**Background**

Builders of small model aircraft and desktop robots steer surfaces and joints with sub-micro servos. They can't read where the horn really stands. We want a sub-micro servo with position feedback that fits the mounts they already own. We expect to sell 100,000 a year.

**Goals**

- At 6 V: 0.069 N m at stall and 750°/s.
- A lasting 0.023 N m, or 0.25 kg on a link 9 mm from the axis.
- Supply of 4.8 to 6 V and the usual 50 Hz command pulse: 120° of travel for 900 to 2100 µs. Pulses from 650 to 2500 µs must not drive it against an end stop.
- The horn's angle reported as a voltage that changes by at least 1.5 V over those 120°.
- Delivered with one horn fitted, and with other horns and mounting screws loose.

**Constraints**

- Mount: a pocket of 20.2 x 8.5 mm, open below, with a slot for the leads in one end. Two 1.5 mm screws stand 24.4 mm apart. At most 17 mm below the mounting face and 15 mm above it.
- Output axis 5 to 7 mm from the pocket's middle, toward the slot.
- The output takes horns with the common 3.9 mm, 20-tooth serration.
- At most 7 g with leads, without the loose parts.
- Supply and command in one three-pole socket for 0.64 mm square pins at 2.54 mm; feedback in a socket of its own. Leads of at least 140 and 250 mm.
- A 5 N tug on the leads must not reach a soldered joint.
- 0 to 45 °C, in damp air.
- Translucent blue case, the colour of our range.
- Factory cost of at most 2.50 dollars.

## Design

### What the pocket leaves

A body of 20.0 x 8.3 mm has 0.1 mm a side in the pocket. With 0.9 mm walls, 18.2 x 6.5 mm remains inside. The 6.5 mm rules the design: no wheel, motor or sensor can be wider.

My outer link hole lies 9.2 mm from the axis. Stall there is 0.069 / 0.0092 = 7.5 N. The lasting 0.25 kg asks 0.25 x 9.81 x 0.0092 = 0.023 N m, a third of stall.

### Where motor, sensor and gears go

| Choice | Taken | Alternative | Why it loses |
|---|---|---|---|
| Motor | 6 x 12 mm, upright, 11.75 mm from the output | Lying, end to end with the sensor | 12 + 0.4 nose + 1.1 pinion + 6.2 sensor = 19.7 mm; the pocket allows 18.4 inside the walls. It also needs a crown gear |
| Angle sensor | Potentiometer under the output | Magnet and sensor chip | Still needs a lower bearing for the output; the potentiometer brings one, and an analogue voltage |
| Output bearing | Greased plain bore | 4 x 7 mm ball bearing | Leaves 0.6 mm of wall in an 8.2 mm turret, and adds cost |
| Gears | Moulded plastic | Cut metal | More margin at stall, but five cut gears don't suit a 2.50 dollar servo |

All axes lie on the centre plane: output at 0, a long pin at 4.0, a short pin at 8.0 and the motor at 11.75 mm. The output stands 5.85 mm from the pocket's middle.

### 203 to 1 in five steps

| Mesh | Teeth | Module, mm | Common face, mm |
|---|---|---|---|
| Motor pinion to first gear | 10:40 | 0.15 | 0.65 |
| First to second | 10:30 | 0.2 | 0.8 |
| Second to third | 8:24 | 0.25 | 1.0 |
| Third to fourth | 8:19 | 0.3 | 1.55 |
| Fourth to output | 8:19 | 0.3 | 3.1 |

| At 6 V | Needed | Available |
|---|---|---|
| Motor torque, at 89% a mesh | 0.069 / (203 x 0.89⁵) = 0.61 mN m | 0.65 mN m |
| Motor speed | 750 / 6 x 203 = 25,400 rpm | 30,000 rpm free |

Four equal steps would need 3.8:1 each, so about 30 teeth on a 6.3 mm wheel, or module 0.2. On the same face the last mesh would bear some 40% more, about 114 MPa. Its shallower teeth would also lose contact sooner as bores and seats add up their play.

The motor can put 0.074 N m on the output, or 26 N on a tooth at 2.8 mm. Over 3.1 x 0.3 mm, with a Lewis factor near 0.35, that is about 81 MPa. Damp PA6-GF30 bears 110, so the last three gears are made of it. The second gear's pinion sees about 53 MPa, too much for damp plain nylon (45), so it is acetal (65). The first sees about 38 and is drawn in nylon.

### An output that carries the link

The output gear's 3.95 mm journal runs in a 4.05 mm bore of the turret. Its lower end is pressed on the potentiometer's shaft, so the wiper follows the horn without play between them. At stall, link and teeth together can put about 29 N on the 0.9 mm long bore, or some 8 MPa.

The potentiometer's shaft is also the third gear's axle. It is hardened stainless steel, 0.92 mm thick; I estimate 610 MPa in it at stall with the link pulling, against 1100 at yield. This needs a test. A push on the horn goes through the third gear into a collar of the deck, past the potentiometer.

A lug on the output gear meets a stop in the turret 110° each way. They overlap by only 0.8 x 0.8 mm. Stall would put 0.069 / 0.00265 = 26 N there, or 41 MPa on nylon that bears 45. The electronics must therefore stay away from it. At 0.1° a µs the longest pulse asks for 100°, and timer and shaft flat add up to 8.3°.

### Three mouldings round a deck

The middle case carries a deck: motor and potentiometer enter from below, pins and gears from above. A cup with a lid would need that deck as a separate piece, so it saves nothing. Four 1 x 17.5 mm screws run from below through the lower two mouldings and 3.4 mm into the top cover.

Motor and potentiometer have 0.04 mm of grip in their seats. Nylon gives that up in damp and warmth, so beads of elastic polyurethane glue hold them too. The steel pins need no fastening: deck and cover trap them in blind seats.

### Board and leads

The board slopes 18° in the bottom cover. Its high end leaves room for the leads below, its low end for the potentiometer's wire loops above. It carries an analogue controller and an H-bridge. Those loops are 15 mm and longer, so all soldering is done beside the open case.

A finger of the middle case presses ribbon and feedback lead onto a ridge of the bottom cover. It squeezes them by a fifth as the screws are driven.

### Materials and processes at 100,000 a year

| Piece | Material | Process and what it asks |
|---|---|---|
| Three case pieces | PA6, tinted | Injection moulded; 0.6° draft, one slide for the leads' outlet |
| First, second gear | PA6, acetal | Moulded with bores; three gates sunk in dimples |
| Third, fourth gear | PA6-GF30 | Moulded solid, gated on the axis, then drilled for a closer bore |
| Output gear | PA6-GF30 | Moulded with lug, serration and flatted bore |
| Four horns | PA6 | Moulded on a splined core pin |
| Motor pinion | Brass C360 | Drilled and parted off drawn pinion rod; only 0.2 mm stands between bore and tooth root |
| Two gear pins | 100Cr6 | Cut from wire, ground |
| Control board | FR4 | Etched, placed, reflowed |
| Motor, potentiometer, screws, sockets, contacts | – | Bought |

Polycarbonate would be a clearer case, but grease and the strain round thread-forming screws can crack it. Nylon takes both.

### Assembly and service

1. Press the pinion on the motor's shaft. Push the pins into the deck, then potentiometer and motor from below; glue both.
2. Grease and stack the four compound gears; press on the output gear with the shaft backed up.
3. Fit the top cover.
4. Thread and solder the leads, lay in the board, close the bottom cover and drive the screws.
5. Fit the horn and its screw, latch the contacts, test, and bag the loose parts.

The same four screws open the servo. Reaching the compound gears means taking off the horn and top cover and pulling off the output gear. Motor and potentiometer are glued and not meant to be replaced.

### Check against the brief

| Target | Verdict |
|---|---|
| 0.069 N m, 750°/s | To be tested: I calculate 0.074 N m, but the 7% in hand rests on the assumed 89% a mesh and a full 6 V at the motor, so the drop in bridge and leads must be worked out; 30,000 / 203 = 148 rpm, or 886°/s before friction |
| Lasting 0.023 N m | Strength not shown: the last gears' teeth see 81 x 0.023 / 0.074 = 25 MPa, but creep, fatigue and notches in warm, damp air must be worked out; motor heat to be tested |
| 4.8 to 6 V, 120° | To be tested on the first boards |
| No stop reached | Not shown: the angle asked reaches 108.3° of 110°. If overshoot and the potentiometer's linearity need more than the 1.7° left, the board must limit the angle |
| Feedback | Met: 3.8 V x 120 / 230 = 2.0 V, against 1.5 |
| Horns and screws | Met: one horn fitted, three loose, with two mounting screws |
| Pocket, holes, axis | Met in room air: 20.0 x 8.3, 24.4, 5.85 mm; the nylon's swelling in damp air, against 0.1 mm a side, to be tested; 1% would use that up lengthwise, and the case must then be shortened |
| Below and above the face | Met: 15.0 of 17 and 13.3 of 15 mm |
| Serration | Met: 3.9 mm, 20 teeth |
| Mass | Not shown: about 6.5 of 7 g, with 1.3 g of leads, is an estimate; weigh it with the board's parts, solder, glue and grease |
| Sockets, leads | Met: both sockets; about 165 and 300 mm, against 140 and 250 |
| 5 N tug | To be tested |
| 0 to 45 °C, damp | To be tested |
| Translucent blue | Tinted so, though hazy; a moulded sample must be matched to your range |
| 2.50 dollars | Not costed; moulded gears, plain bearings and the potentiometer serve it. Quotes are needed before release, with handwork and rejects counted in |

Nothing cuts out a stall: the gears bear it only if notches are left out, a long one overheats the motor, and a hot case can burn fingers. Before release the board must get a cut-out that ends a long stall but lets a short one and the lasting 0.023 N m pass, proven by a heat test. The board in the model still lacks this cut-out.

Weak spots still open:

- The horn will rock by an estimated 2.9°. The feedback shows it but can't remove it. I must still ask you whether that will do; less needs closer fits.
- The tooth stresses include no notch factor, and the first gear has room for only 45 / 38 = 1.18. The fitted horn's arm reaches 35 of 45 MPa at stall, also without one. Work both out, and take a stronger plastic where they fail.
- Scatter of the axle seats may make about 1% of the trains run tight; the last test must find them.
- Soldering the leads is handwork.

design.py (build123d, millimetres) builds the pieces and their assembly, and ends with product, the parts list, where each made piece names the folder of its shop programs. Its other words: bodies: what moves as one, the first standing still; joins: how the copies of a body hold; joints: a tree, each at 0 in the pose drawn; stops: copies that meet at the end of a range; couples: gears, screws, belts and cables; cables: drawn only; order: each copy with the way it comes from, and how far; show: about six seconds of the product at work; beside: lies by the product; yearly: how many are made in a year; spec: the ratings, loads, sizes and flows of such a product; drives: what moves each axis; tools: tool points with their payload; tolerances: datums, sizes and fits that matter, by piece. Part 1 of 2:

FILE: design.py
"""Sub-micro servo with position feedback. The output axis is z; the case runs along +y from the cable end to the motor."""

from collections import namedtuple
from math import acos, atan2, cos, degrees, hypot, pi, radians, sin, sqrt, tan

from build123d import *


# Case
CASE_L, CASE_W, CASE_H = 20.0, 8.3, 19.3
CORNER_R, EDGE_R = 0.5, 0.25
WALL = 0.9
DRAFT = 0.6
MID_Y = (CASE_L - CASE_W) / 2
LOWER_SEAM, UPPER_SEAM = 6.7, 15.0
ROOM_W, ROOM_L = CASE_W - 2 * WALL, CASE_L - 2 * WALL
LEAD_IN = 0.1

# Top cover
EAR_T, EAR_OUT, EAR_ARC_R, EAR_CORNER_R = 0.9, 3.9, 5.0, 1.5
EAR_HOLE_D, EAR_PITCH, EAR_ROOT_R = 1.8, 24.4, 0.3
TURRET_D, TURRET_TOP, LOBE_D = 8.2, 23.2, 5.4
HOOD_CEILING, TURRET_CEILING = CASE_H - WALL, TURRET_TOP - WALL
BEARING_D, STOP_INNER_R = 4.05, 2.25
PIN_PLAY, PIN_FLOAT = 0.01, 0.1
PIN_BOSS_D, HOOD_BOSS_D, BOSS_NEAR_R = 2.0, 2.6, 0.8
EJECTOR_D, EJECTOR_DEPTH, EJECTOR_PITCH = 1.5, 0.05, (4.8, 22.6)
HOOD_MARK_D, HOOD_MARK_DEPTH, HOOD_MARK_Y = 1.1, 0.1, 10.5

# Middle case
DECK_TOP, MOTOR_TOP = 13.7, 13.3
DECK_UNDER = DECK_TOP - WALL
SEAT_BOTTOM, SEAT_WALL, CORING = 9.3, 0.8, (6.3, 6.4)
SEAT_GRIP, GRIP_BOTTOM, SEAT_FLARE = 0.04, 10.6, 3
LIP_T, LIP_H, LIP_ANGLE, LIP_PLAY = 0.7, 0.35, 110, 0.02
RIB_T, RIB_Y, RIB_GAP = 0.8, 9.0, 4.2
DECK_HOLE_D, PILOT_PLAY = 2.4, 0.02
THRUST_R, THRUST_ANGLE, WHEEL_ROOM, PINION_ROOM_D = 1.8, 220, 0.15, 2.8

# Bottom cover
COVER_STEP = 0.1
NOTCH, NOTCH_R, NOTCH_H, NOTCH_WALL = 2.4, 1.4, 0.9, 0.35
OUTLET_PLAY, OUTLET_FLARE = 0.1, 6
REST_X, REST_PLAY = 1.9, 0.05

# The leads' clamp: a finger of the middle case over a ridge of the bottom cover
CLAMP_W, CLAMP_T, CLAMP_Y, CLAMP_SQUEEZE = 2.7, 0.85, -3.0, 0.2
RIDGE_T, RIDGE_H = 0.6, 0.15
RIDGE_TOP = WALL + RIDGE_H

# Case screws
SCREW_INSET = 1.1
CASE_SCREW_D, CASE_SCREW_L, CASE_SCREW_HEAD = 1.0, 17.5, (1.8, 0.6)
CASE_SCREW_THREAD_L = 5.5
SCREW_HOLE_D, SCREW_PILOT_D, SCREW_PILOT_TOP = 1.15, 0.85, 18.9
SCREW_PITCH = (CASE_W - 2 * SCREW_INSET, CASE_L - 2 * SCREW_INSET)

# Gear train, 203 : 1. Teeth, shifts (in modules) and tip diameters stand as (pinion, wheel)
# The teeth are held within 0.02; bores, seats and the axles' places have their bands under "tolerances".
# At stall, with one tooth loaded at its tip, the roots bear 81 MPa in the glass-filled nylon (110 when damp),
# 53 in the acetal (65) and 38 in the plain nylon (45); at the rated torque a third of that.
Stage = namedtuple("Stage", "module pressure_angle teeth shifts tips centre")
STAGES = [
    Stage(0.15, 20, (10, 40), (0.15, -0.15), (1.88, 6.18), 3.75),
    Stage(0.2, 20, (10, 30), (0.15, -0.15), (2.48, 6.26), 4.0),
    Stage(0.25, 20, (8, 24), (0.4, -0.4), (2.66, 6.26), 4.0),
    *[Stage(0.3, 25, (8, 19), (0.1, -0.26), (3.05, 6.04), 4.0)] * 2,
]
BACKLASH = 0.1  # in modules
TIP_CLEARANCE = 0.05
LONG_PIN_Y = STAGES[-1].centre
SHORT_PIN_Y = LONG_PIN_Y + STAGES[1].centre
MOTOR_Y = SHORT_PIN_Y + STAGES[0].centre
RUNNING_PLAY, END_PLAY = 0.03, 0.1
SHORT_PIN_D, LONG_PIN_BORE, SHAFT_BORE = 0.77, 0.95, 0.95
LONG_PIN_D, POT_SHAFT_D = (bore - RUNNING_PLAY for bore in (LONG_PIN_BORE, SHAFT_BORE))
MOULDED_PLAY = 0.05  # in the first and second gear, whose bores aren't drilled
SHORT_PIN_L, LONG_PIN_L, PIN_Z = 6.0, 10.2, 12.45
# Compound gears: underside, top of the wheel, top of the pinion
FIRST_Z, SECOND_Z = (13.8, 14.45, 15.45), (14.55, 15.35, 16.45)
THIRD_Z, FOURTH_Z = (15.45, 16.45, 18.2), (16.55, 18.1, 21.3)
GATES, GATE_R, DIMPLE_D, DIMPLE_DEPTH = 3, 1.7, 1.0, 0.3
PINION_Z, PINION_L, PINION_BORE = 13.8, 1.1, 0.79
# Bands of the train's fits, centred on the sizes as drawn, and the zones of their axes
AXLE_BAND, PILOT_BAND, SEAT_BAND, DRILLED_BAND = 0.06, 0.07, 0.08, 0.02
MOULDED_ZONE, DRILLED_ZONE = 0.1, 0.035
PINION_LIMITS = (-0.005, 0)  # its bore is held under size, so that it grips every motor's shaft

# Output gear, with the 3.9 serration of sub-micro servo horns
OUTPUT_Z, OUTPUT_TOP, SHAFT_TOP = THIRD_Z[2], FOURTH_Z[2], 26.3
COLLAR_D, JOURNAL_D = 4.35, 3.95
SPLINE_D, SPLINE_ROOT_D, SPLINE_L = 3.9, 3.55, 2.8
SPLINE_TEETH = 20
HORN_PILOT_D, HORN_PILOT_DEPTH, SHAFT_GRIP = 1.45, 4.0, 0.03
LUG_ANGLE, LUG_R = 44, 3.05
TRAVEL = 90
STOP_ANGLE = 110

# Horns
HUB_D, HUB_H, SOCKET_DEPTH = 5.5, 3.6, 2.5
SPLINE_GRIP = 0.03  # a finger's push fit
ARM_W, ARM_T, LINK_HOLE_D = 3.0, 1.0, 1.0
HORN_HOLE_D = 1.8
SHORT_ARM, SHORT_HOLES = 10.7, (6.6, 9.2)
LONG_ARM, LONG_HOLES, LONG_ROOT_W = 13.0, (6.5, 9.0, 11.5), 5.0
CROSS_ARM, CROSS_HOLES = 8.2, (6.2,)
HORN_ANGLE = 48
HORN_Z = SHAFT_TOP - SOCKET_DEPTH
HORN_SCREW_D, HORN_SCREW_L, HORN_SCREW_HEAD = 1.7, 4.5, (3.1, 0.9)
EAR_SCREW_D, EAR_SCREW_L, EAR_SCREW_HEAD = 1.5, 5.5, (2.5, 0.9)
BLUNT, POINTED = 0.2, 0.45  # a screw tip's chamfer, in diameters
RECESS_SPAN, RECESS_FLOOR, RECESS_SLOT = 0.64, 0.2, 0.14  # the cross recess, in head diameters

# Motor and potentiometer
MOTOR_D, MOTOR_L, MOTOR_SHAFT_D = 6.0, 12.0, 0.8
MOTOR_NOSE_D, MOTOR_NOSE_H, MOTOR_CAP_T = 2.2, 0.4, 1.0
MOTOR_TAB, MOTOR_TAB_PITCH, MOTOR_TAB_Y = (0.6, 1.0, 0.3), 2.0, -1.5
POT_D, POT_FLATS_Y, POT_BUSH_H = 6.2, (-2.4, 2.7), 1.3
POT_JOURNAL_D, POT_COLLAR_D, POT_COLLAR_H, POT_FLOAT = 1.4, 2.2, 0.2, 0.15
# The shaft's flat faces the motor when the wiper is in the middle of its track
POT_SHAFT_TOP, SHAFT_FLAT_Y, SHAFT_FLAT_L = 21.4, 0.25, 1.6
POT_TAB, POT_TAB_PITCH, POT_TAB_Y = (0.6, 0.2, 1.2), 1.1, 2.0

# Control board: its origin lies on the underside, in the middle of the high end
BOARD_W, BOARD_L, BOARD_T, BOARD_ARC_Y = 6.0, 11.2, 0.8, 2.55
BOARD_Y, BOARD_Z, BOARD_TILT = -2.45, 5.7, 18
BOARD_PLACE = Location((0, BOARD_Y, BOARD_Z), (-BOARD_TILT, 0, 0))
LEDGE_Y, TONGUE_Y, LEDGE_T, LEDGE_X = (0.0, 7.0), (2.6, 7.0), 0.9, 2.55
TONGUE_PLAY, TONGUE_FOOT, GROOVE_Z, BOARD_PLAY = 0.06, 0.1, 3.0, 0.1
# Wire pads on the board, as pitch across and place along it
POT_PADS, LEAD_PADS, MOTOR_PADS, GREEN_PAD_Y = (1.2, 0.95), (1.1, 4.65), (1.4, 9.7), 3.15

# Leads and sockets (JR type, for 0.64 square pins at 2.54)
RIBBON_D, GREEN_D, INNER_WIRE_D = 0.85, 1.2, 0.4
POLE_PITCH, SOCKET_L, SOCKET_H = 2.54, 14.8, 2.6
PLUG_W, PLUG_NOSE_W, PLUG_REAR_L, PLUG_KEY = 7.9, 7.6, 5.0, 0.5
SINGLE_W, POLE_ROOM, POLE_DEPTH, PIN_MOUTH = 2.5, 1.8, 14.0, 1.0
WINDOW_FROM, WINDOW_L, LATCH_L, LATCH_W, LATCH_BARB = 8.6, 2.2, 2.3, 1.4, 0.4
WINDOW_STEP = 0.12
CONTACT_W, CONTACT_BORE, CONTACT_NECK = 1.7, 0.7, (1.2, 6.0, 0.4)
BARREL_D, BARREL_L, CRIMP_Y = (1.24, 1.6), 3.0, 5.0
PLUG_PLACE = Location((33.1, 14.6, SOCKET_H / 2), (0, 0, 42))
SINGLE_PLACE = Location((28.9, 9.1, SINGLE_W / 2), (0, 0, 47))
RIBBON_Z, GREEN_Z = RIDGE_TOP + RIBBON_D / 2, RIDGE_TOP + RIBBON_D + GREEN_D / 2
OUTLET_Y = -CASE_W / 2
# The inner wires lie in loops of 15 mm and more, so that they are soldered with the board outside the case
# The potentiometer's three cross over on the way; their third number is that twist.
POT_WIRE_LAY = [(4.2, 8.6, 0), (6.5, 9.0, 0), (7.85, 7.7, 0), (6.5, 6.4, 0), (3.6, 7.0, 0), (1.8, 7.2, 90), (0.0, 7.5, 180)]
MOTOR_WIRE_LAY = [(1.6, 7.4, 1.2), (1.9, 2.9, 1.45), (1.9, 1.8, 2.5), (1.9, 2.9, 3.55), (1.6, 5.0, 2.55)]
# The ribbon's fourth number is its twist: 0 and 180 flat, 90 upright.
GREEN_LAY = [
    (1.1, -7, 2.4), (4.9, -9.1, 2.9), (8.8, -9.9, 2.4), (15.5, -10.8, 1.5), (21.6, -10.3, 0.9), (27.3, -9.1, 1.1),
    (30.3, -5.2, 2.2), (27.6, 2, 2.5), (21.2, 6.8, 2.5), (14.8, 5.9, 3), (12.4, -0.9, 3.8), (15.6, -10.5, 4.7), (22, -15.2, 5.4),
    (28.1, -15.7, 5), (31.8, -12.1, 4.4), (31, -5.7, 3.9), (26.7, 1.5, 3.7), (21.3, 5.6, 4), (17.3, 4.6, 4.5), (15, 0, 4.9),
    (14.6, -5.8, 5.1), (18.2, -11.4, 5.1), (24.2, -14.3, 5.2), (29, -12.8, 5.9), (31.9, -9.1, 5.9), (31.3, -2.4, 4.9),
    (26.6, 5.2, 3.8), (19.6, 9.9, 3.6), (14.7, 8, 4.7), (14.4, 0.7, 6.2), (19.6, -7.9, 7.4), (25.6, -12.2, 7.5), (31, -12.3, 7),
    (34.1, -8.4, 6.4), (31.5, -0.5, 5.9), (25, 7, 5.3), (17.6, 11.5, 4.3), (11.8, 11.4, 2.9), (9, 7.4, 1.6), (11.7, 1.2, 0.8),
    (18, -4.6, 0.7), (25.2, -7.4, 0.7), (30.1, -5.8, 0.7), (32.9, -1.4, 0.7), (32, 4.3, 1),
]
RIBBON_LAY = [
    (1, -6.9, 1.4, 10), (4.7, -9.1, 1.2, 50), (10.5, -12.1, 2, 100), (17.8, -14, 3.1, 140), (24, -14.3, 3.6, 150),
    (27, -10.1, 3.4, 110), (28.1, -4.4, 2.5, 90), (25.5, 2.2, 1.7, 90), (20.8, 5.8, 2, 90), (16.7, 4.5, 2.5, 90),
    (14.6, 0.1, 2.9, 90), (15.7, -5, 2.1, 90), (20, -8, 1.8, 90), (27.9, -11.6, 5.8, 90), (30.9, -8.4, 6.5, 90),
    (27.7, -1.9, 4.8, 90), (23, 1.5, 4, 90), (19, 0.8, 4.1, 90), (17.3, -3.4, 4.6, 90), (20, -10.1, 6.1, 100),
    (26.5, -14.8, 7.3, 120), (32.5, -14.3, 6.6, 150), (37.4, -10.1, 5.4, 170), (39.8, -3.8, 4, 180), (37.6, 5.2, 2.2, 180),
]


def prism(sketch, z0, z1, draft=0, mode=Mode.ADD):
    """Extrudes a sketch from z0 to z1; with draft it narrows on the way."""
    extrude(Plane.XY.offset(z0) * sketch, amount=z1 - z0, taper=draft, mode=mode)


def discs(d, places=((0, 0),)):
    with BuildSketch() as sketch:
        with Locations(*places):
            Circle(d / 2)
    return sketch.sketch


def pads(w, l, places):
    with BuildSketch() as sketch:
        with Locations(*places):
            Rectangle(w, l)
    return sketch.sketch


def corners(pitch):
    """Four places, symmetric about the middle of the case."""
    return [(i * pitch[0] / 2, MID_Y + j * pitch[1] / 2) for i in (-1, 1) for j in (-1, 1)]


def case_outline(inset=0):
    with BuildSketch() as sketch:
        with Locations((0, MID_Y)):
            RectangleRounded(CASE_W - 2 * inset, CASE_L - 2 * inset, CORNER_R - inset)
    return sketch.sketch


def room(inset=0):
    """The case's inside, round-ended between the corner screws."""
    with BuildSketch() as sketch:
        with Locations((0, MID_Y)):
            SlotOverall(ROOM_L - 2 * inset, ROOM_W - 2 * inset, rotation=90)
    return sketch.sketch


def keyhole(inset=0):
    """The turret and its lobe over the long pin."""
    with BuildSketch() as sketch:
        Circle(TURRET_D / 2 - inset)
        with Locations((0, LONG_PIN_Y)):
            Circle(LOBE_D / 2 - inset)
    return sketch.sketch


def sector(inner_r, outer_r, angle, middle):
    with BuildSketch() as sketch:
        with BuildLine():
            outer = CenterArc((0, 0), outer_r, middle - angle / 2, angle)
            inner = CenterArc((0, 0), inner_r, middle - angle / 2, angle)
            Line(inner @ 0, outer @ 0)
            Line(inner @ 1, outer @ 1)
        make_face()
    return sketch.sketch


def flatted(d, flat_y):
    with BuildSketch() as sketch:
        Circle(d / 2)
        with Locations((0, flat_y + d / 2)):
            Rectangle(d, d, mode=Mode.SUBTRACT)
    return sketch.sketch


def potentiometer_outline(inset=0):
    """Two unlike flats let it into its seat one way only."""
    with BuildSketch() as sketch:
        Circle(POT_D / 2 - inset)
        with Locations((0, sum(POT_FLATS_Y) / 2)):
            Rectangle(POT_D, POT_FLATS_Y[1] - POT_FLATS_Y[0] - 2 * inset, mode=Mode.INTERSECT)
    return sketch.sketch


def pin_boss(d, pin_y, away):
    """A boss round a gear pin, set off along y, away from the wheel that passes it."""
    return discs(d, [(0, pin_y + away * (d / 2 - BOSS_NEAR_R))])


def side_ribs(inner_x, outer_x, thickness, stations):
    return pads(outer_x - inner_x, thickness, [(side * (inner_x + outer_x) / 2, y) for side in (-1, 1) for y in stations])


def mouths(d, places, z, way, size=LEAD_IN):
    """Lead-in chamfers of holes that start at z and run up (way 1) or down (-1)."""
    with Locations(*[Location((x, y, z), (90 - 90 * way, 0, 0)) for x, y in places]):
        Cone(d / 2 + size, d / 2 - size, 2 * size, align=(Align.CENTER, Align.CENTER, Align.MIN), mode=Mode.SUBTRACT)


def pin_seat(pin_d, pin_y, mouth, floor):
    prism(discs(pin_d + PIN_PLAY, [(0, pin_y)]), mouth, floor, mode=Mode.SUBTRACT)
    mouths(pin_d + PIN_PLAY, [(0, pin_y)], mouth, 1 if floor > mouth else -1)


def push_seat(outline, top):
    """A seat that grips at its top and flares toward its mouth."""
    prism(outline, GRIP_BOTTOM, top, mode=Mode.SUBTRACT)
    prism(outline, GRIP_BOTTOM, SEAT_BOTTOM, -SEAT_FLARE, Mode.SUBTRACT)


def screw_holes(z0, z1):
    """The case screws' clearance holes, drafted from both ends."""
    for z in (z0, z1):
        prism(discs(SCREW_HOLE_D, corners(SCREW_PITCH)), z, (z0 + z1) / 2, DRAFT, Mode.SUBTRACT)


def polar(r, angle):
    return (r * cos(angle), r * sin(angle))


def involute_gear(stage, member, aim):
    """The outline of a stage's pinion (member 0) or wheel (1), with a tooth that points to aim. Below the lowest contact the root is one arc."""
    module, teeth, shift, alpha = stage.module, stage.teeth[member], stage.shifts[member], radians(stage.pressure_angle)
    base_r, mate_base_r = (module * stage.teeth[k] / 2 * cos(alpha) for k in (member, 1 - member))
    tip_r, mate_tip_r = (stage.tips[k] / 2 for k in (member, 1 - member))
    root_r = stage.centre - mate_tip_r - TIP_CLEARANCE
    lowest_contact = sqrt(stage.centre**2 - (base_r + mate_base_r) ** 2) - sqrt(mate_tip_r**2 - mate_base_r**2)
    start_r = hypot(base_r, max(lowest_contact - TIP_CLEARANCE, 0))

    def half_tooth(r):
        roll = acos(min(base_r / r, 1))
        return (pi / 2 + 2 * shift * tan(alpha) - BACKLASH / 2) / teeth + tan(alpha) - alpha - tan(roll) + roll

    flank = [(r, half_tooth(r)) for r in (start_r, (start_r + tip_r) / 2, tip_r)]
    step, foot = 2 * pi / teeth, half_tooth(start_r)
    edges = []
    for k in range(teeth):
        at = radians(aim) + k * step
        rising, falling = [polar(r, at - a) for r, a in flank], [polar(r, at + a) for r, a in flank[::-1]]
        edges += [Edge.make_three_point_arc(*rising), Edge.make_line(rising[-1], falling[0]), Edge.make_three_point_arc(*falling)]
        edges.append(Edge.make_three_point_arc(falling[-1], polar(root_r, at + step / 2), polar(start_r, at + step - foot)))
    return Face(Wire(edges))


def pinion(stage, toward):
    return involute_gear(STAGES[stage], 0, toward)


def wheel(stage, toward):
    return involute_gear(STAGES[stage], 1, toward + 180 / STAGES[stage].teeth[1])


def serration(tip_d, root_d, teeth, aim=0):
    step = 2 * pi / teeth
    tooth = [(root_d, -0.4), (tip_d, -0.1), (tip_d, 0.1), (root_d, 0.4)]
    return Face(Wire.make_polygon([polar(d / 2, radians(aim) + (k + a) * step) for k in range(teeth) for d, a in tooth]))


def spline(aim=0, grip=0):
    return serration(SPLINE_D - grip, SPLINE_ROOT_D - grip, SPLINE_TEETH, aim)


def make_top_cover():
    long_boss_z, short_boss_z = FOURTH_Z[2] + END_PLAY, FIRST_Z[2] + END_PLAY
    with BuildPart() as cover:
        # Ears, hood and turret
        with BuildSketch(Plane.XY.offset(UPPER_SEAM)) as ears:
            with Locations((0, MID_Y)):
                SlotOverall(CASE_L + 2 * EAR_OUT, 2 * EAR_ARC_R, rotation=90)
                Rectangle(CASE_W, 2 * CASE_L, mode=Mode.INTERSECT)
            fillet([v for v in ears.vertices() if abs(v.X) > CASE_W / 4], EAR_CORNER_R)
            with Locations((0, MID_Y - EAR_PITCH / 2), (0, MID_Y + EAR_PITCH / 2)):
                Circle(EAR_HOLE_D / 2, mode=Mode.SUBTRACT)
        extrude(amount=EAR_T)
        prism(case_outline(), UPPER_SEAM + EAR_T, CASE_H, DRAFT)
        fillet(cover.edges().group_by(Axis.Z)[-1], EDGE_R)
        prism(keyhole(), HOOD_CEILING, TURRET_TOP, DRAFT)
        fillet(cover.edges().group_by(Axis.Z)[-1], EDGE_R)
        # Blends at the ears' roots
        span = CASE_L + 2 * EAR_ROOT_R * (1 - 2 * sin(radians(DRAFT)))
        with BuildSketch(Plane.YZ):
            with Locations((MID_Y, UPPER_SEAM + EAR_T)):
                Rectangle(span, EAR_ROOT_R, align=(Align.CENTER, Align.MIN))
            with Locations((MID_Y, UPPER_SEAM + EAR_T + EAR_ROOT_R)):
                with GridLocations(span, 0, 2, 1):
                    Circle(EAR_ROOT_R, mode=Mode.SUBTRACT)
        extrude(amount=CASE_W / 2 - CORNER_R - LEAD_IN, both=True)
        prism(room(), UPPER_SEAM, HOOD_CEILING, DRAFT, Mode.SUBTRACT)
        prism(keyhole(WALL), HOOD_CEILING, TURRET_CEILING, DRAFT, Mode.SUBTRACT)
        # The stop for the output gear's lug
        prism(sector(STOP_INNER_R, TURRET_D / 2 - WALL / 2, 360 - 2 * STOP_ANGLE - LUG_ANGLE, 90), TURRET_CEILING, long_boss_z)
        # Bosses that locate the pins and keep the gears down
        prism(discs(PIN_BOSS_D, [(0, LONG_PIN_Y)]), TURRET_CEILING, long_boss_z)
        prism(pin_boss(HOOD_BOSS_D, SHORT_PIN_Y, 1), HOOD_CEILING, short_boss_z, DRAFT)
        pin_seat(LONG_PIN_D, LONG_PIN_Y, long_boss_z, PIN_Z + LONG_PIN_L + PIN_FLOAT)
        pin_seat(SHORT_PIN_D, SHORT_PIN_Y, short_boss_z, PIN_Z + SHORT_PIN_L + PIN_FLOAT)
        # The output's bearing and the case screws' pilots
        prism(discs(BEARING_D), TURRET_CEILING, TURRET_TOP, mode=Mode.SUBTRACT)
        mouths(BEARING_D, [(0, 0)], TURRET_CEILING, 1, LEAD_IN / 2)
        prism(discs(SCREW_PILOT_D, corners(SCREW_PITCH)), UPPER_SEAM, SCREW_PILOT_TOP, mode=Mode.SUBTRACT)
        mouths(SCREW_PILOT_D, corners(SCREW_PITCH), UPPER_SEAM, 1)
        # The mould's marks under the ears and on the hood
        prism(discs(EJECTOR_D, corners(EJECTOR_PITCH)), UPPER_SEAM, UPPER_SEAM + EJECTOR_DEPTH, mode=Mode.SUBTRACT)
        prism(discs(HOOD_MARK_D, [(0, HOOD_MARK_Y)]), CASE_H, CASE_H - HOOD_MARK_DEPTH, mode=Mode.SUBTRACT)
    return cover.part


def clamp_finger():
    """Reaches down behind the outlet. The case screws draw its saddle onto the ribbon and the green lead, which it squeezes by a fifth."""
    foot, crown = (RIDGE_TOP + height * (1 - CLAMP_SQUEEZE) for height in (RIBBON_D, RIBBON_D + GREEN_D))
    saddle_w = GREEN_D * (1 - CLAMP_SQUEEZE / 2)
    with BuildPart() as finger:
        prism(pads(CLAMP_W, CLAMP_T, [(0, CLAMP_Y)]), LOWER_SEAM, foot, DRAFT)
        fillet(finger.edges().group_by(Axis.Z)[0], 2 * LEAD_IN)
        with BuildSketch(Plane.XZ.offset(-CLAMP_Y)) as saddle:
            with Locations((0, crown - GREEN_D)):
                SlotOverall(2 * GREEN_D, saddle_w, rotation=90)
        for side in (-1, 1):
            extrude(saddle.sketch, amount=side * CLAMP_T, taper=-OUTLET_FLARE, mode=Mode.SUBTRACT)
    return finger.part


def make_middle_case():
    long_pin, short_pin, motor = [(0, LONG_PIN_Y)], [(0, SHORT_PIN_Y)], [(0, MOTOR_Y)]
    with BuildPart() as case:
        prism(case_outline(), LOWER_SEAM, UPPER_SEAM, DRAFT)
        prism(room(), LOWER_SEAM, SEAT_BOTTOM, DRAFT, Mode.SUBTRACT)
        # Potentiometer and motor are pushed into their seats until they meet the deck; the room between is cored
        push_seat(potentiometer_outline(SEAT_GRIP / 2), DECK_UNDER)
        push_seat(discs(MOTOR_D - SEAT_GRIP, motor), MOTOR_TOP)
        with BuildPart(mode=Mode.SUBTRACT):
            prism(pads(*CORING, [(0, (LONG_PIN_Y + SHORT_PIN_Y) / 2)]), SEAT_BOTTOM, DECK_UNDER, DRAFT)
            for d, place in ((POT_D, [(0, 0)]), (MOTOR_D, motor), (LONG_PIN_D, long_pin), (SHORT_PIN_D, short_pin)):
                prism(discs(d + 2 * SEAT_WALL, place), DECK_UNDER, SEAT_BOTTOM, DRAFT, Mode.SUBTRACT)
        # Ribs that fence off the motor
        ribs = side_ribs(RIB_GAP / 2, CASE_W / 2 - WALL / 2, RIB_T, [RIB_Y])
        prism(ribs, SEAT_BOTTOM, LOWER_SEAM, DRAFT)
        prism(ribs, SEAT_BOTTOM, DECK_UNDER, -DRAFT)
        # The gears' well, and the lips that locate the top cover
        prism(room(LIP_PLAY), UPPER_SEAM, DECK_TOP, mode=Mode.SUBTRACT)
        lip_r = ROOM_W / 2 - LIP_PLAY
        for y, toward in ((0, 270), (2 * MID_Y, 90)):
            prism(Pos(0, y) * sector(lip_r - LIP_T, lip_r, LIP_ANGLE, toward), DECK_TOP, UPPER_SEAM + LIP_H)
        chamfer(case.edges().group_by(Axis.Z)[-1].filter_by(GeomType.CIRCLE), LEAD_IN)
        # The deck over the motor is thickened beside the first wheel, and pilots the motor's nose
        mesh_room = discs(STAGES[0].tips[1] + 2 * WHEEL_ROOM, short_pin) + discs(PINION_ROOM_D, motor)
        prism(pads(ROOM_W, 2 * STAGES[0].centre, motor) - mesh_room, DECK_TOP, DECK_TOP + WALL)
        prism(discs(MOTOR_NOSE_D + PILOT_PLAY, motor), MOTOR_TOP, DECK_TOP, mode=Mode.SUBTRACT)
        mouths(MOTOR_NOSE_D + PILOT_PLAY, motor, MOTOR_TOP, 1, LEAD_IN / 2)
        # The gears' thrust bosses, with blind seats in which the top cover traps the pins
        prism(pin_boss(PIN_BOSS_D, LONG_PIN_Y, -1), DECK_TOP, SECOND_Z[0])
        prism(discs(2 * BOSS_NEAR_R, short_pin), DECK_TOP, FIRST_Z[0])
        pin_seat(LONG_PIN_D, LONG_PIN_Y, SECOND_Z[0], PIN_Z)
        pin_seat(SHORT_PIN_D, SHORT_PIN_Y, FIRST_Z[0], PIN_Z)
        # A collar pilots the potentiometer's bush. The third gear rests on it, and hands it every push on the horn
        prism(sector(DECK_HOLE_D / 2, THRUST_R, THRUST_ANGLE, 270), DECK_TOP, THIRD_Z[0])
        prism(discs(DECK_HOLE_D), DECK_UNDER, DECK_TOP, mode=Mode.SUBTRACT)
        mouths(DECK_HOLE_D, [(0, 0)], DECK_UNDER, 1)
        # Tongues that locate the bottom cover and keep the board on its ledges
        feet = side_ribs(LEDGE_X - TONGUE_FOOT, CASE_W / 2 - WALL / 2, LEDGE_T + 2 * TONGUE_FOOT, TONGUE_Y)
        prism(feet & pads(CASE_W, CORING[1], [(0, (LONG_PIN_Y + SHORT_PIN_Y) / 2)]) - discs(POT_D + SEAT_WALL), SEAT_BOTTOM, DECK_UNDER)
        prism(feet, SEAT_BOTTOM, LOWER_SEAM, DRAFT)
        with BuildPart() as tongues:
            prism(side_ribs(LEDGE_X, LEDGE_X + LEDGE_T, LEDGE_T, TONGUE_Y), LOWER_SEAM, GROOVE_Z, DRAFT)
            split(bisect_by=Plane(BOARD_PLACE).offset(BOARD_T + BOARD_PLAY), keep=Keep.TOP)
            chamfer([edge for tongue in tongues.solids() for edge in tongue.faces().sort_by(Axis.Z)[0].edges()], 1.5 * LEAD_IN)
        # The leads' clamp, whose root runs up the end wall to the potentiometer's seat
        add(clamp_finger())
        prism(pads(CLAMP_W, CLAMP_T, [(0, CLAMP_Y)]), LOWER_SEAM, SEAT_BOTTOM, -DRAFT)
        screw_holes(LOWER_SEAM, UPPER_SEAM)
    return case.part


def outlet():
    """The opening for the ribbon and, above it, the green lead. They slide freely in it, and it flares outward."""
    with BuildPart() as opening:
        with BuildSketch(Plane.XZ.offset(CLAMP_T / 2 - CLAMP_Y - LEAD_IN)):
            with Locations((0, RIBBON_Z)):
                RectangleRounded(3 * RIBBON_D + OUTLET_PLAY, RIBBON_D + OUTLET_PLAY, EDGE_R)
            with Locations((0, GREEN_Z)):
                Circle((GREEN_D + OUTLET_PLAY) / 2)
                Rectangle(GREEN_D + OUTLET_PLAY, GREEN_D / 2 + LEAD_IN, align=(Align.CENTER, Align.MAX))
        extrude(amount=WALL, taper=-OUTLET_FLARE)
    return opening.part


def clamp_groove():
    """Guides the clamp's finger, and backs it against a pull on the leads."""
    with BuildPart() as groove:
        prism(pads(CLAMP_W + 3 * TONGUE_PLAY, CLAMP_T + 2 * TONGUE_PLAY, [(0, CLAMP_Y)]), LOWER_SEAM, WALL, DRAFT)
    return groove.part


def make_bottom_cover():
    with BuildPart() as cover:
        prism(case_outline(COVER_STEP), LOWER_SEAM, 0, DRAFT)
        # Corner notches for the screw heads
        with BuildSketch():
            with Locations(*corners((CASE_W, CASE_L))):
                RectangleRounded(2 * NOTCH, 2 * NOTCH, NOTCH_R)
        extrude(amount=NOTCH_H, mode=Mode.SUBTRACT)
        with BuildPart(mode=Mode.SUBTRACT):
            prism(room(COVER_STEP), LOWER_SEAM, WALL, DRAFT)
            with BuildSketch(Plane.XY.offset(WALL)):
                with Locations(*corners((CASE_W, CASE_L))):
                    RectangleRounded(2 * (NOTCH + NOTCH_WALL), 2 * (NOTCH + NOTCH_WALL), NOTCH_R + NOTCH_WALL)
            extrude(amount=NOTCH_H + NOTCH_WALL - WALL, mode=Mode.SUBTRACT)
        prism(side_ribs(RIB_GAP / 2, CASE_W / 2 - WALL / 2, RIB_T, [RIB_Y]), WALL, LOWER_SEAM, DRAFT)
        # A lead-in round the rim for the motor and the board, and rests that keep the motor in its seat
        chamfer(cover.faces().sort_by(Axis.Z)[-1].inner_wires()[0].edges(), 1.5 * LEAD_IN)
        prism(side_ribs(REST_X, CASE_W / 2 - WALL / 2, RIB_T, [MOTOR_Y]), WALL, MOTOR_TOP - MOTOR_L - REST_PLAY)
        # Grooves for the middle case's tongues, and ledges that carry the board
        grooves = side_ribs(LEDGE_X, LEDGE_X + LEDGE_T + TONGUE_PLAY, LEDGE_T + 2 * TONGUE_PLAY, TONGUE_Y)
        prism(grooves, LOWER_SEAM, GROOVE_Z, DRAFT, Mode.SUBTRACT)
        with BuildPart():
            prism(side_ribs(LEDGE_X, CASE_W / 2 - WALL / 2, LEDGE_T, LEDGE_Y), WALL, LOWER_SEAM, DRAFT)
            split(bisect_by=Plane(BOARD_PLACE), keep=Keep.BOTTOM)
        # The clamp's groove and ridge
        add(clamp_groove(), mode=Mode.SUBTRACT)
        with BuildSketch(Plane.YZ):
            with Locations((CLAMP_Y, WALL)):
                Trapezoid(RIDGE_T, RIDGE_H, 45, align=(Align.CENTER, Align.MIN))
        extrude(amount=CLAMP_W / 2 + LEAD_IN, both=True)
        screw_holes(NOTCH_H, LOWER_SEAM)
        add(outlet(), mode=Mode.SUBTRACT)
    return cover.part


def gate_dimples():
    """Sinks the gates into a gear's underside, so that their stubs can't catch the wheel below."""
    with PolarLocations(GATE_R, GATES, 90):
        Cylinder(DIMPLE_D / 2, 2 * DIMPLE_DEPTH, mode=Mode.SUBTRACT)


def compound_gear(stage, levels, bore, driver_toward, driven_toward, hub_h=0, ring_gated=False):
    """The wheel of one stage under the pinion of the next, free on its axle. A thrust hub may stand under the wheel."""
    bottom, wheel_top, top = levels
    with BuildPart() as gear:
        prism(wheel(stage, driver_toward), 0, wheel_top - bottom)
        prism(pinion(stage + 1, driven_toward), wheel_top - bottom, top - bottom)
        if hub_h:
            prism(discs(2 * BOSS_NEAR_R), 0, -hub_h)
        prism(discs(bore), -hub_h, top - bottom, mode=Mode.SUBTRACT)
        mouths(bore, [(0, 0)], -hub_h, 1)
        if ring_gated:
            gate_dimples()
    return gear.part


def make_first_gear():
    return compound_gear(0, FIRST_Z, SHORT_PIN_D + MOULDED_PLAY, 90, 270, ring_gated=True)


def make_second_gear():
    return compound_gear(1, SECOND_Z, LONG_PIN_D + MOULDED_PLAY, 90, 270, ring_gated=True)


def make_third_gear():
    return compound_gear(2, THIRD_Z, SHAFT_BORE, 90, 90)


def make_fourth_gear():
    return compound_gear(3, FOURTH_Z, LONG_PIN_BORE, 270, 270, hub_h=FOURTH_Z[0] - SECOND_Z[2])


def make_output_gear():
    face, collar_top, top = (z - OUTPUT_Z for z in (OUTPUT_TOP, TURRET_CEILING - END_PLAY, SHAFT_TOP))
    end_r, bore_d, bore_depth = SPLINE_ROOT_D / 2 - LEAD_IN, POT_SHAFT_D - SHAFT_GRIP, POT_SHAFT_TOP - OUTPUT_Z
    with BuildPart() as gear:
        prism(wheel(4, 90), 0, face)
        prism(discs(COLLAR_D), face, collar_top)
        # The stop lug fills the teeth that never mesh
        prism(sector(JOURNAL_D / 2, LUG_R, LUG_ANGLE, 270), 0, collar_top)
        prism(discs(JOURNAL_D), face, top - SPLINE_L)
        chamfer(gear.edges().group_by(Axis.Z)[-1], (JOURNAL_D - SPLINE_D) / 3)
        with BuildPart():
            prism(spline(HORN_ANGLE), top - SPLINE_L, top)
            with Locations((0, 0, top - SPLINE_L / 2)):
                Cone(end_r + SPLINE_L, end_r, SPLINE_L, mode=Mode.INTERSECT)
        # The potentiometer's shaft is pressed in to the bore's floor; its flat clocks the wiper to the lug
        prism(discs(bore_d), 0, bore_depth - SHAFT_FLAT_L + LEAD_IN, mode=Mode.SUBTRACT)
        prism(flatted(bore_d, SHAFT_FLAT_Y - SHAFT_GRIP / 2), 0, bore_depth, mode=Mode.SUBTRACT)
        mouths(bore_d, [(0, 0)], 0, 1)
        gate_dimples()
        prism(discs(HORN_PILOT_D), top, top - HORN_PILOT_DEPTH, mode=Mode.SUBTRACT)
        mouths(HORN_PILOT_D, [(0, 0)], top, -1)
    return gear.part


def make_motor_pinion():
    with BuildPart() as gear:
        prism(pinion(0, 270), 0, PINION_L)
        prism(discs(PINION_BORE), 0, PINION_L, mode=Mode.SUBTRACT)
        mouths(PINION_BORE, [(0, 0)], 0, 1, LEAD_IN / 2)
    return gear.part


def gear_pin(d, length):
    with BuildPart() as pin:
        prism(discs(d), 0, length)
        chamfer(pin.edges().filter_by(GeomType.CIRCLE), LEAD_IN)
    return pin.part


def make_long_pin():
    return gear_pin(LONG_PIN_D, LONG_PIN_L)


def make_short_pin():
    return gear_pin(SHORT_PIN_D, SHORT_PIN_L)


def horn(arms, reach, holes, root_w=ARM_W):
    """A splined hub with arms that are flush with its top."""
    tip = reach - ARM_W / 2
    with BuildPart() as part:
        with BuildSketch(Plane.XY.offset(HUB_H - ARM_T)):
            with PolarLocations(0, arms):
                Polygon((0, -root_w / 2), (tip, -ARM_W / 2), (tip, ARM_W / 2), (0, root_w / 2), align=None)
            with PolarLocations(tip, arms):
                Circle(ARM_W / 2)
            for r in holes:
                with PolarLocations(r, arms):
                    Circle(LINK_HOLE_D / 2, mode=Mode.SUBTRACT)
        extrude(amount=ARM_T)
        prism(discs(HUB_D), HUB_H, HUB_H - ARM_T)
        prism(discs(HUB_D), HUB_H - ARM_T, 0, DRAFT)
        prism(spline(grip=SPLINE_GRIP), 0, SOCKET_DEPTH, mode=Mode.SUBTRACT)
        mouths(SPLINE_D - LEAD_IN / 2, [(0, 0)], 0, 1)
        prism(discs(HORN_HOLE_D), 0, HUB_H, mode=Mode.SUBTRACT)
    return part.part


def make_short_horn():
    return horn(2, SHORT_ARM, SHORT_HOLES)


def make_long_horn():
    return horn(2, LONG_ARM, LONG_HOLES, LONG_ROOT_W)


def make_single_horn():
    return horn(1, LONG_ARM, LONG_HOLES)


def make_cross_horn():
    return horn(4, CROSS_ARM, CROSS_HOLES)


def make_control_board():
    with BuildPart() as board:
        with BuildSketch():
            with Locations((0, BOARD_ARC_Y)):
                Rectangle(BOARD_W, BOARD_L - BOARD_ARC_Y, align=(Align.CENTER, Align.MIN))
                Circle(BOARD_W / 2)
            Rectangle(BOARD_W, BOARD_W, align=(Align.CENTER, Align.MAX), mode=Mode.SUBTRACT)
        extrude(amount=BOARD_T)
    return board.part


def make_motor_can():
    """The coreless motor's fixed part; z = 0 is its front face."""
    with BuildPart() as can:
        prism(discs(MOTOR_D), 0, -MOTOR_L)
        fillet(can.edges().filter_by(GeomType.CIRCLE), EDGE_R)
        prism(discs(MOTOR_NOSE_D), 0, MOTOR_NOSE_H)
        tabs = pads(*MOTOR_TAB[:2], [(side * MOTOR_TAB_PITCH / 2, MOTOR_TAB_Y) for side in (-1, 1)])
        prism(tabs, -MOTOR_L, -MOTOR_L - MOTOR_TAB[2])
        prism(discs(MOTOR_SHAFT_D + PILOT_PLAY), MOTOR_NOSE_H, MOTOR_CAP_T - MOTOR_L, mode=Mode.SUBTRACT)
    return can.part


def make_motor_rotor():
    with BuildPart() as rotor:
        prism(discs(MOTOR_SHAFT_D), MOTOR_CAP_T - MOTOR_L, PINION_Z + PINION_L - MOTOR_TOP)
        chamfer(rotor.edges().group_by(Axis.Z)[-1], LEAD_IN)
    return rotor.part


def make_potentiometer_body():
    """z = 0 is the face that lies against the deck."""
    bottom = SEAT_BOTTOM - DECK_UNDER
    with BuildPart() as body:
        prism(potentiometer_outline(), 0, bottom)
        chamfer(body.edges().group_by(Axis.Z)[-1], 2 * LEAD_IN)
        prism(discs(DECK_HOLE_D - PILOT_PLAY), 0, POT_BUSH_H)
        prism(pads(*POT_TAB[:2], [(k * POT_TAB_PITCH, POT_TAB_Y) for k in (-1, 0, 1)]), bottom, bottom - POT_TAB[2])
        prism(discs(POT_JOURNAL_D + PILOT_PLAY), POT_BUSH_H, bottom, mode=Mode.SUBTRACT)
    return body.part


def make_potentiometer_shaft():
    """Hardened stainless steel, which yields at 1100 MPa: it bears 440 at stall, and 610 with the link's pull on the horn.
    The rated load gives 220, half of what it bears for good."""
    collar, ring, top = POT_BUSH_H + POT_FLOAT, SEAT_BOTTOM - DECK_UNDER - POT_FLOAT, POT_SHAFT_TOP - DECK_UNDER
    with BuildPart() as shaft:
        prism(flatted(POT_SHAFT_D, SHAFT_FLAT_Y), top - SHAFT_FLAT_L, top)
        chamfer(shaft.edges().group_by(Axis.Z)[-1], LEAD_IN)
        prism(discs(POT_SHAFT_D), collar, top - SHAFT_FLAT_L)
        prism(discs(POT_JOURNAL_D), ring, collar)
        # A collar and a pressed ring keep the shaft in its bush, with more end float than the gears have
        prism(discs(POT_COLLAR_D), collar, collar + POT_COLLAR_H)
        prism(discs(POT_COLLAR_D), ring, ring - POT_COLLAR_H)
    return shaft.part


def tapping_screw(d, length, head, point):
    """Pan head with a cross recess; z = 0 is the face under the head."""
    head_d, head_h = head
    wing, foot, dome = RECESS_SPAN * head_d / 2, RECESS_FLOOR * head_d / 2, 0.7 * head_h
    with BuildPart() as screw:
        prism(discs(head_d), 0, head_h)
        fillet(screw.edges().group_by(Axis.Z)[-1], dome)
        prism(discs(d), 0, -length)
        chamfer(screw.edges().group_by(Axis.Z)[0], point * d)
        for plane in (Plane.XZ, Plane.YZ):
            with BuildSketch(plane):
                Polygon((-wing, head_h), (-foot, head_h / 5), (foot, head_h / 5), (wing, head_h), align=None)
            extrude(amount=RECESS_SLOT * head_d / 2, both=True, mode=Mode.SUBTRACT)
        with Locations((0, 0, head_h)):
            Cone(foot * 0.8, wing * 0.7, dome, align=(Align.CENTER, Align.CENTER, Align.MAX), mode=Mode.SUBTRACT)
    return screw.part


def make_case_screw():
    return tapping_screw(CASE_SCREW_D, CASE_SCREW_L, CASE_SCREW_HEAD, BLUNT)


def make_horn_screw():
    return tapping_screw(HORN_SCREW_D, HORN_SCREW_L, HORN_SCREW_HEAD, BLUNT)


def make_ear_screw():
    return tapping_screw(EAR_SCREW_D, EAR_SCREW_L, EAR_SCREW_HEAD, POINTED)


def pole_rooms(poles, height):
    """Cuts a socket housing's contact rooms, pin mouths, windows and latch tongues. The wires enter at y = 0."""
    with GridLocations(POLE_PITCH, 0, poles, 1):
        Box(POLE_ROOM, POLE_DEPTH, POLE_ROOM, align=(Align.CENTER, Align.MIN, Align.CENTER), mode=Mode.SUBTRACT)
        Box(PIN_MOUTH, SOCKET_L, PIN_MOUTH, align=(Align.CENTER, Align.MIN, Align.CENTER), mode=Mode.SUBTRACT)
    for x in [(k - (poles - 1) / 2) * POLE_PITCH for k in range(poles)]:
        prism(pads(POLE_ROOM, WINDOW_L + LATCH_L, [(x, WINDOW_FROM + (WINDOW_L - LATCH_L) / 2)]), 0, height / 2, mode=Mode.SUBTRACT)
        with BuildSketch(Plane.YZ.offset(x)) as latch:
            root, under = WINDOW_FROM - LATCH_L, POLE_ROOM / 2
            Polygon((root, under), (WINDOW_FROM, under - LATCH_BARB), (WINDOW_FROM, height / 2), (root, height / 2), align=None)
        extrude(latch.sketch, amount=LATCH_W / 2, both=True)
    # A shallow step runs across the windows
    prism(pads(poles * POLE_PITCH + 1, WINDOW_L, [(0, WINDOW_FROM + WINDOW_L / 2)]), height / 2, height / 2 - WINDOW_STEP, mode=Mode.SUBTRACT)


def make_plug_housing():
    with BuildPart() as housing:
        Box(PLUG_NOSE_W, SOCKET_L, SOCKET_H, align=(Align.CENTER, Align.MIN, Align.CENTER))
        # Two bevelled edges key the plug
        chamfer(housing.edges().filter_by(Axis.Y).group_by(Axis.Z)[0], PLUG_KEY)
        fillet(housing.edges().filter_by(Axis.Z).group_by(Axis.Y)[-1], EDGE_R)
        Box(PLUG_W, PLUG_REAR_L, SOCKET_H, align=(Align.CENTER, Align.MIN, Align.CENTER))
        pole_rooms(3, SOCKET_H)
    return housing.part


def make_single_housing():
    with BuildPart() as housing:
        Box(SINGLE_W, SOCKET_L, SINGLE_W, align=(Align.CENTER, Align.MIN, Align.CENTER))
        pole_rooms(1, SINGLE_W)
    return housing.part


def make_contact():
    """A crimp socket contact: wire barrel, neck and box."""
    with BuildPart() as contact:
        with BuildSketch(Plane.XZ.offset(-WINDOW_FROM)):
            RectangleRounded(CONTACT_W, CONTACT_W, EDGE_R)
            Rectangle(CONTACT_BORE, CONTACT_BORE, mode=Mode.SUBTRACT)
        extrude(amount=WINDOW_FROM - POLE_DEPTH)
        with Locations((0, WINDOW_FROM, -CONTACT_W / 2)):
            Box(*CONTACT_NECK, align=(Align.CENTER, Align.MAX, Align.MIN))
        with BuildSketch(Plane.XZ.offset(CONTACT_NECK[1] - WINDOW_FROM)):
            Circle(BARREL_D[1] / 2)
            Circle(BARREL_D[0] / 2, mode=Mode.SUBTRACT)
        extrude(amount=-BARREL_L)
    return contact.part


def lying(x, y, turn, d, length, head, point):
    """The place of a loose screw that rests on its head's rim and its tip."""
    tilt = degrees(atan2((head[0] - d) / 2, length - point * d))
    return Location((x, y, head[0] / 2 * cos(radians(tilt))), (0, 0, turn)) * Location((0, 0, 0), (0, 90 - tilt, 0))

if __name__ == "__main__":
    contact, case_screw, horn_screw, ear_screw = make_contact(), make_case_screw(), make_horn_screw(), make_ear_screw()
    assembly = Compound(children=[
        Location((0, 0, 0)) * make_middle_case(),  # Middle case-1
        Location((0, 0, 0)) * make_top_cover(),  # Top cover-1
        Location((0, 0, 0)) * make_bottom_cover(),  # Bottom cover-1
        *[Location((x, y, NOTCH_H), (180, 0, 0)) * case_screw for x, y in corners(SCREW_PITCH)],  # Case screw
        Location((0, MOTOR_Y, MOTOR_TOP)) * make_motor_can(),  # Motor can-1
        Location((0, MOTOR_Y, MOTOR_TOP)) * make_motor_rotor(),  # Motor rotor-1
        Location((0, MOTOR_Y, PINION_Z)) * make_motor_pinion(),  # Motor pinion-1
        Location((0, SHORT_PIN_Y, PIN_Z)) * make_short_pin(),  # Short pin-1
        Location((0, LONG_PIN_Y, PIN_Z)) * make_long_pin(),  # Long pin-1
        Location((0, SHORT_PIN_Y, FIRST_Z[0])) * make_first_gear(),  # First gear-1
        Location((0, LONG_PIN_Y, SECOND_Z[0])) * make_second_gear(),  # Second gear-1
        Location((0, 0, THIRD_Z[0])) * make_third_gear(),  # Third gear-1
        Location((0, LONG_PIN_Y, FOURTH_Z[0])) * make_fourth_gear(),  # Fourth gear-1
        Location((0, 0, OUTPUT_Z)) * make_output_gear(),  # Output gear-1
        Location((0, 0, DECK_UNDER)) * make_potentiometer_body(),  # Potentiometer body-1
        Location((0, 0, DECK_UNDER)) * make_potentiometer_shaft(),  # Potentiometer shaft-1
        BOARD_PLACE * make_control_board(),  # Control board-1
        Location((0, 0, HORN_Z), (0, 0, HORN_ANGLE)) * make_short_horn(),  # Short horn-1
        Location((0, 0, HORN_Z + HUB_H)) * horn_screw,  # Horn screw-1
        PLUG_PLACE * make_plug_housing(),  # Plug housing-1
        SINGLE_PLACE * make_single_housing(),  # Single housing-1
        *[PLUG_PLACE * Location((k * POLE_PITCH, 0, 0)) * contact for k in (-1, 0, 1)],  # Contact
        SINGLE_PLACE * contact,  # Contact-4
        Location((-29, -13, HUB_H), (180, 0, 90)) * make_long_horn(),  # Long horn-1
        Location((-22, -13, HUB_H), (180, 0, 90)) * make_single_horn(),  # Single horn-1
        Location((-24, -35, HUB_H), (180, 0, 45)) * make_cross_horn(),  # Cross horn-1
        lying(-36, -8, 270, HORN_SCREW_D, HORN_SCREW_L, HORN_SCREW_HEAD, BLUNT) * horn_screw,  # Horn screw-2
        *[lying(-36, y, 270, EAR_SCREW_D, EAR_SCREW_L, EAR_SCREW_HEAD, POINTED) * ear_screw for y in (-16, -25)],  # Ear screw
    ])


def way(points, first, last):
    """A cable's points on the case, each heading between its two neighbours."""
    points = [Vector(*p[:3]) for p in points]
    legs = [(b - a).normalized() for a, b in zip(points, points[1:])]
    return list(zip(points, [Vector(first), *((a + b).normalized() for a, b in zip(legs, legs[1:])), Vector(last)]))


def within(place, x, y, z=0):
    return (place * Location((x, y, z))).position


def cable(d, finish, points):
    return {"d": d, "finish": finish, "through": [["case", list(Vector(at)), list(Vector(heading).normalized())] for at, heading in points]}


OUTWARD = (0, -1, 0)


def into(socket):
    return within(socket, 0, 1) - socket.position


def ribbon_wire(side, finish):
    """From its pad under the board, through the outlet and the coil, into its contact. side: -1 orange, 0 red, 1 brown."""
    x = side * RIBBON_D
    pad = within(BOARD_PLACE, side * LEAD_PADS[0], LEAD_PADS[1], -RIBBON_D / 2)
    points = [(pad, (0, -1, -0.6)), *[((x, y, RIBBON_Z), OUTWARD) for y in (CLAMP_Y, OUTLET_Y)]]
    middle = way([(0, OUTLET_Y, RIBBON_Z), *RIBBON_LAY, tuple(PLUG_PLACE.position)], OUTWARD, into(PLUG_PLACE))
    for (at, heading), (*_, twist) in zip(middle[1:], RIBBON_LAY):
        right = heading.cross(Vector(0, 0, 1)).normalized()
        points.append((at - (right * cos(radians(twist)) + right.cross(heading) * sin(radians(twist))) * x, heading))
    points += [(within(PLUG_PLACE, side * POLE_PITCH, y), into(PLUG_PLACE)) for y in (0, CRIMP_Y)]
    return cable(RIBBON_D, finish, points)


def green_wire():
    rise = Edge.make_tangent_arc((0, CLAMP_Y, GREEN_Z - CLAMP_SQUEEZE * GREEN_D), (0, 1, 0), within(BOARD_PLACE, 0, GREEN_PAD_Y, -GREEN_D / 2))
    inside = [(rise @ t, -(rise % t)) for t in (1, 0.5, 0)]
    outside = way([(0, OUTLET_Y, GREEN_Z), *GREEN_LAY, tuple(SINGLE_PLACE.position)], OUTWARD, into(SINGLE_PLACE))
    return cable(GREEN_D, "#25c3a6 plastic", [*inside, *outside, (within(SINGLE_PLACE, 0, CRIMP_Y), into(SINGLE_PLACE))])


def potentiometer_wire(side, finish):
    """From its tab to its pad. side: -1 ground, 0 wiper, 1 reference."""
    x = side * POT_TAB_PITCH
    tab = (x, POT_TAB_Y + POT_TAB[1] / 2, SEAT_BOTTOM - POT_TAB[2] + INNER_WIRE_D / 2)
    pad = within(BOARD_PLACE, -side * POT_PADS[0], POT_PADS[1], BOARD_T + INNER_WIRE_D / 2)
    lay = [(x * cos(radians(twist)), y, z + x / 2 * sin(radians(twist))) for y, z, twist in POT_WIRE_LAY]
    return cable(INNER_WIRE_D, finish, way([tab, *lay, tuple(pad)], (0, 1, 0), (0, -0.3, -1)))


def motor_wire(side, finish):
    tab = (side * MOTOR_TAB_PITCH / 2, MOTOR_Y + MOTOR_TAB_Y - MOTOR_TAB[1] / 2, MOTOR_TOP - MOTOR_L - INNER_WIRE_D / 2)
    pad = within(BOARD_PLACE, side * MOTOR_PADS[0] / 2, MOTOR_PADS[1], -INNER_WIRE_D / 2)
    return cable(INNER_WIRE_D, finish, way([tab, *[(side * x, y, z) for x, y, z in MOTOR_WIRE_LAY], tuple(pad)], OUTWARD, (-side * 0.5, 1, 0)))


def made(name, material, finish):
    return {name: {"folder": name.lower().replace(" ", "_"), "material": material, "finish": finish}}


def screw(name, d, length, pitch, plain):
    thread = {"male": True, "d": d, "pitch": -pitch, "from": [0, 0, -plain], "to": [0, 0, -length]}
    kind = f"thread-forming pan head screw {d:g} x {length:g}, nickel plated"
    return {name: {"bought": kind, "material": "steel", "finish": "nickel", "threads": [thread]}}


def hinge(name, y, z, **more):
    return {"name": name, "type": "hinge", "on": "case", "moves": name, "at": [0, y, z], "axis": [0, 0, 1], **more}


def mesh(stage, follows, drive, between):
    pinion_teeth, wheel_teeth = STAGES[stage].teeth
    return {"follows": follows, "drive": drive, "ratio": -wheel_teeth / pinion_teeth, "between": between}


def fit(at, band, **more):
    return {"at": list(at), "size": [-band / 2, band / 2], **more}


def pin_seats(z_long, z_short):
    seats = ((LONG_PIN_D, LONG_PIN_Y, z_long), (SHORT_PIN_D, SHORT_PIN_Y, z_short))
    return [fit(((d + PIN_PLAY) / 2, y, z), AXLE_BAND, position=MOULDED_ZONE) for d, y, z in seats]


def gear_bore(levels, band, **more):
    return {"features": [fit((0, 0, levels[1] - levels[0]), band, **more)]}


BLUE, WHITE, BLACK = "#35bfe8 clear plastic", "#eeecf0 plastic", "#303036 plastic"
MOTOR = "coreless DC motor 6 x 12, 6 V, 30000 rpm, 0.65 mN m and 0.36 A at stall, plain 0.8 shaft"
POT = f"servo potentiometer 5 kOhm, carbon track of 230 degrees, hardened stainless {POT_SHAFT_D:.2f} shaft with a flat"
UP, DOWN = [0, 0, 1], [0, 0, -1]
LINK_HOLE = [*polar(SHORT_HOLES[-1], radians(HORN_ANGLE)), HORN_Z + HUB_H]
SEAM_FACE, TURRET_BORE = (CASE_W / 2 - WALL / 2, MID_Y, UPPER_SEAM), (BEARING_D / 2, 0, TURRET_TOP - WALL / 2)
BUSH_HOLE = (DECK_HOLE_D / 2, 0, DECK_TOP - WALL / 2)
NOSE_HOLE = ((MOTOR_NOSE_D + PILOT_PLAY) / 2, MOTOR_Y, (MOTOR_TOP + DECK_TOP) / 2)
SPARES = ["Long horn-1", "Single horn-1", "Cross horn-1", "Horn screw-2", "Ear screw-1", "Ear screw-2"]

product = {
    "name": "Sub-micro servo with position feedback",
    "yearly": 100000,
    "pieces": {
        **made("Top cover", "PA6", BLUE),
        **made("Middle case", "PA6", BLUE),
        **made("Bottom cover", "PA6", BLUE),
        **made("Motor pinion", "brass C360", "brass"),
        **made("First gear", "PA6", WHITE),
        **made("Second gear", "acetal (POM)", WHITE),
        **made("Third gear", "PA6-GF30", WHITE),
        **made("Fourth gear", "PA6-GF30", WHITE),
        **made("Output gear", "PA6-GF30", WHITE),
        **made("Short pin", "bearing steel 100Cr6", "steel"),
        **made("Long pin", "bearing steel 100Cr6", "steel"),
        **made("Short horn", "PA6", WHITE),
        **made("Long horn", "PA6", WHITE),
        **made("Single horn", "PA6", WHITE),
        **made("Cross horn", "PA6", WHITE),
        **made("Control board", "FR4", "green plastic"),
        # Screw threads are drawn plain
        "Motor can": {"bought": MOTOR, "material": "steel", "finish": "nickel", "grams": 1.35},
        "Motor rotor": {"bought": MOTOR, "material": "steel", "finish": "steel", "grams": 0.05},
        "Potentiometer body": {"bought": POT, "material": "PBT-GF30", "finish": BLACK, "grams": 0.2},
        "Potentiometer shaft": {"bought": POT, "material": "stainless steel 420", "finish": "steel", "grams": 0.11},
        **screw("Case screw", CASE_SCREW_D, CASE_SCREW_L, 0.3, CASE_SCREW_L - CASE_SCREW_THREAD_L),
        **screw("Horn screw", HORN_SCREW_D, HORN_SCREW_L, 0.5, 0),
        **screw("Ear screw", EAR_SCREW_D, EAR_SCREW_L, 0.5, 0),
        "Plug housing": {"bought": "JR servo socket housing, 3 poles at 2.54", "material": "PA6", "finish": BLACK},
        "Single housing": {"bought": "socket housing, 1 pole, for 2.54 headers", "material": "PA6", "finish": BLACK},
        "Contact": {"bought": "crimp socket contact for 0.64 square pins, 3 A", "material": "phosphor bronze", "finish": "gold", "grams": 0.05},
    },
    "bodies": {
        "case": ["Middle case-1"],
        "output": ["Output gear-1", "Potentiometer shaft-1", "Short horn-1", "Horn screw-1"],
        "fourth gear": ["Fourth gear-1"],
        "third gear": ["Third gear-1"],
        "second gear": ["Second gear-1"],
        "first gear": ["First gear-1"],
        "rotor": ["Motor rotor-1", "Motor pinion-1"],
    },
    # The pinion is pressed on flush with the shaft's end. The pins are only trapped.
    # The seat centres the motor; a bead of elastic polyurethane glue at its mouth, between the ribs, keeps the can from turning
    # The same glue holds the potentiometer, by a bead at each side of its seat's mouth, clear of shaft and tabs
    "joins": [
        ["Potentiometer body-1", "Middle case-1", "press"],
        ["Potentiometer body-1", "Middle case-1", "glue"],
        ["Motor can-1", "Middle case-1", "press"],
        ["Motor can-1", "Middle case-1", "glue"],
        ["Motor pinion-1", "Motor rotor-1", "press"],
        ["Output gear-1", "Potentiometer shaft-1", "press"],
        ["Short horn-1", "Output gear-1", "press"],
        *[[f"Contact-{k}", "Plug housing-1", "snap"] for k in (1, 2, 3)],
        ["Contact-4", "Single housing-1", "snap"],
    ],
    "joints": [
        # 0.1 degree a us about 1500 us: 900 to 2100 us command -60 to 60 degrees, 650 to 2500 us -85 to 100. The timer's 2.5%
        # and the flat's 2 degrees add 8 at most, so no command reaches a stop; the track ends 5 degrees beyond the stops.
        hinge("output", 0, TURRET_CEILING, range=[-STOP_ANGLE, STOP_ANGLE]),
        hinge("fourth gear", LONG_PIN_Y, FOURTH_Z[1]),
        hinge("third gear", 0, THIRD_Z[1]),
        hinge("second gear", LONG_PIN_Y, SECOND_Z[1]),
        hinge("first gear", SHORT_PIN_Y, FIRST_Z[1]),
        hinge("rotor", MOTOR_Y, MOTOR_TOP),
    ],
    "stops": [{"joint": "output", "at": end, "between": ["Output gear-1", "Top cover-1"]} for end in (-STOP_ANGLE, STOP_ANGLE)],
    # Teeth, pins and journal run in a plastic-safe grease, which is not drawn
    "couples": [
        mesh(4, "fourth gear", "output", ["Fourth gear-1", "Output gear-1"]),
        mesh(3, "third gear", "fourth gear", ["Third gear-1", "Fourth gear-1"]),
        mesh(2, "second gear", "third gear", ["Second gear-1", "Third gear-1"]),
        mesh(1, "first gear", "second gear", ["First gear-1", "Second gear-1"]),
        mesh(0, "rotor", "first gear", ["Motor pinion-1", "First gear-1"]),
    ],
    "drives": [{"joint": "output", "by": ["Motor can-1", "Motor rotor-1"], "rated": 0.023, "peak": 0.069, "speed": 750, "brake": False}],
    "tools": [{"on": "Short horn-1", "at": LINK_HOLE, "payload_kg": 0.25}],
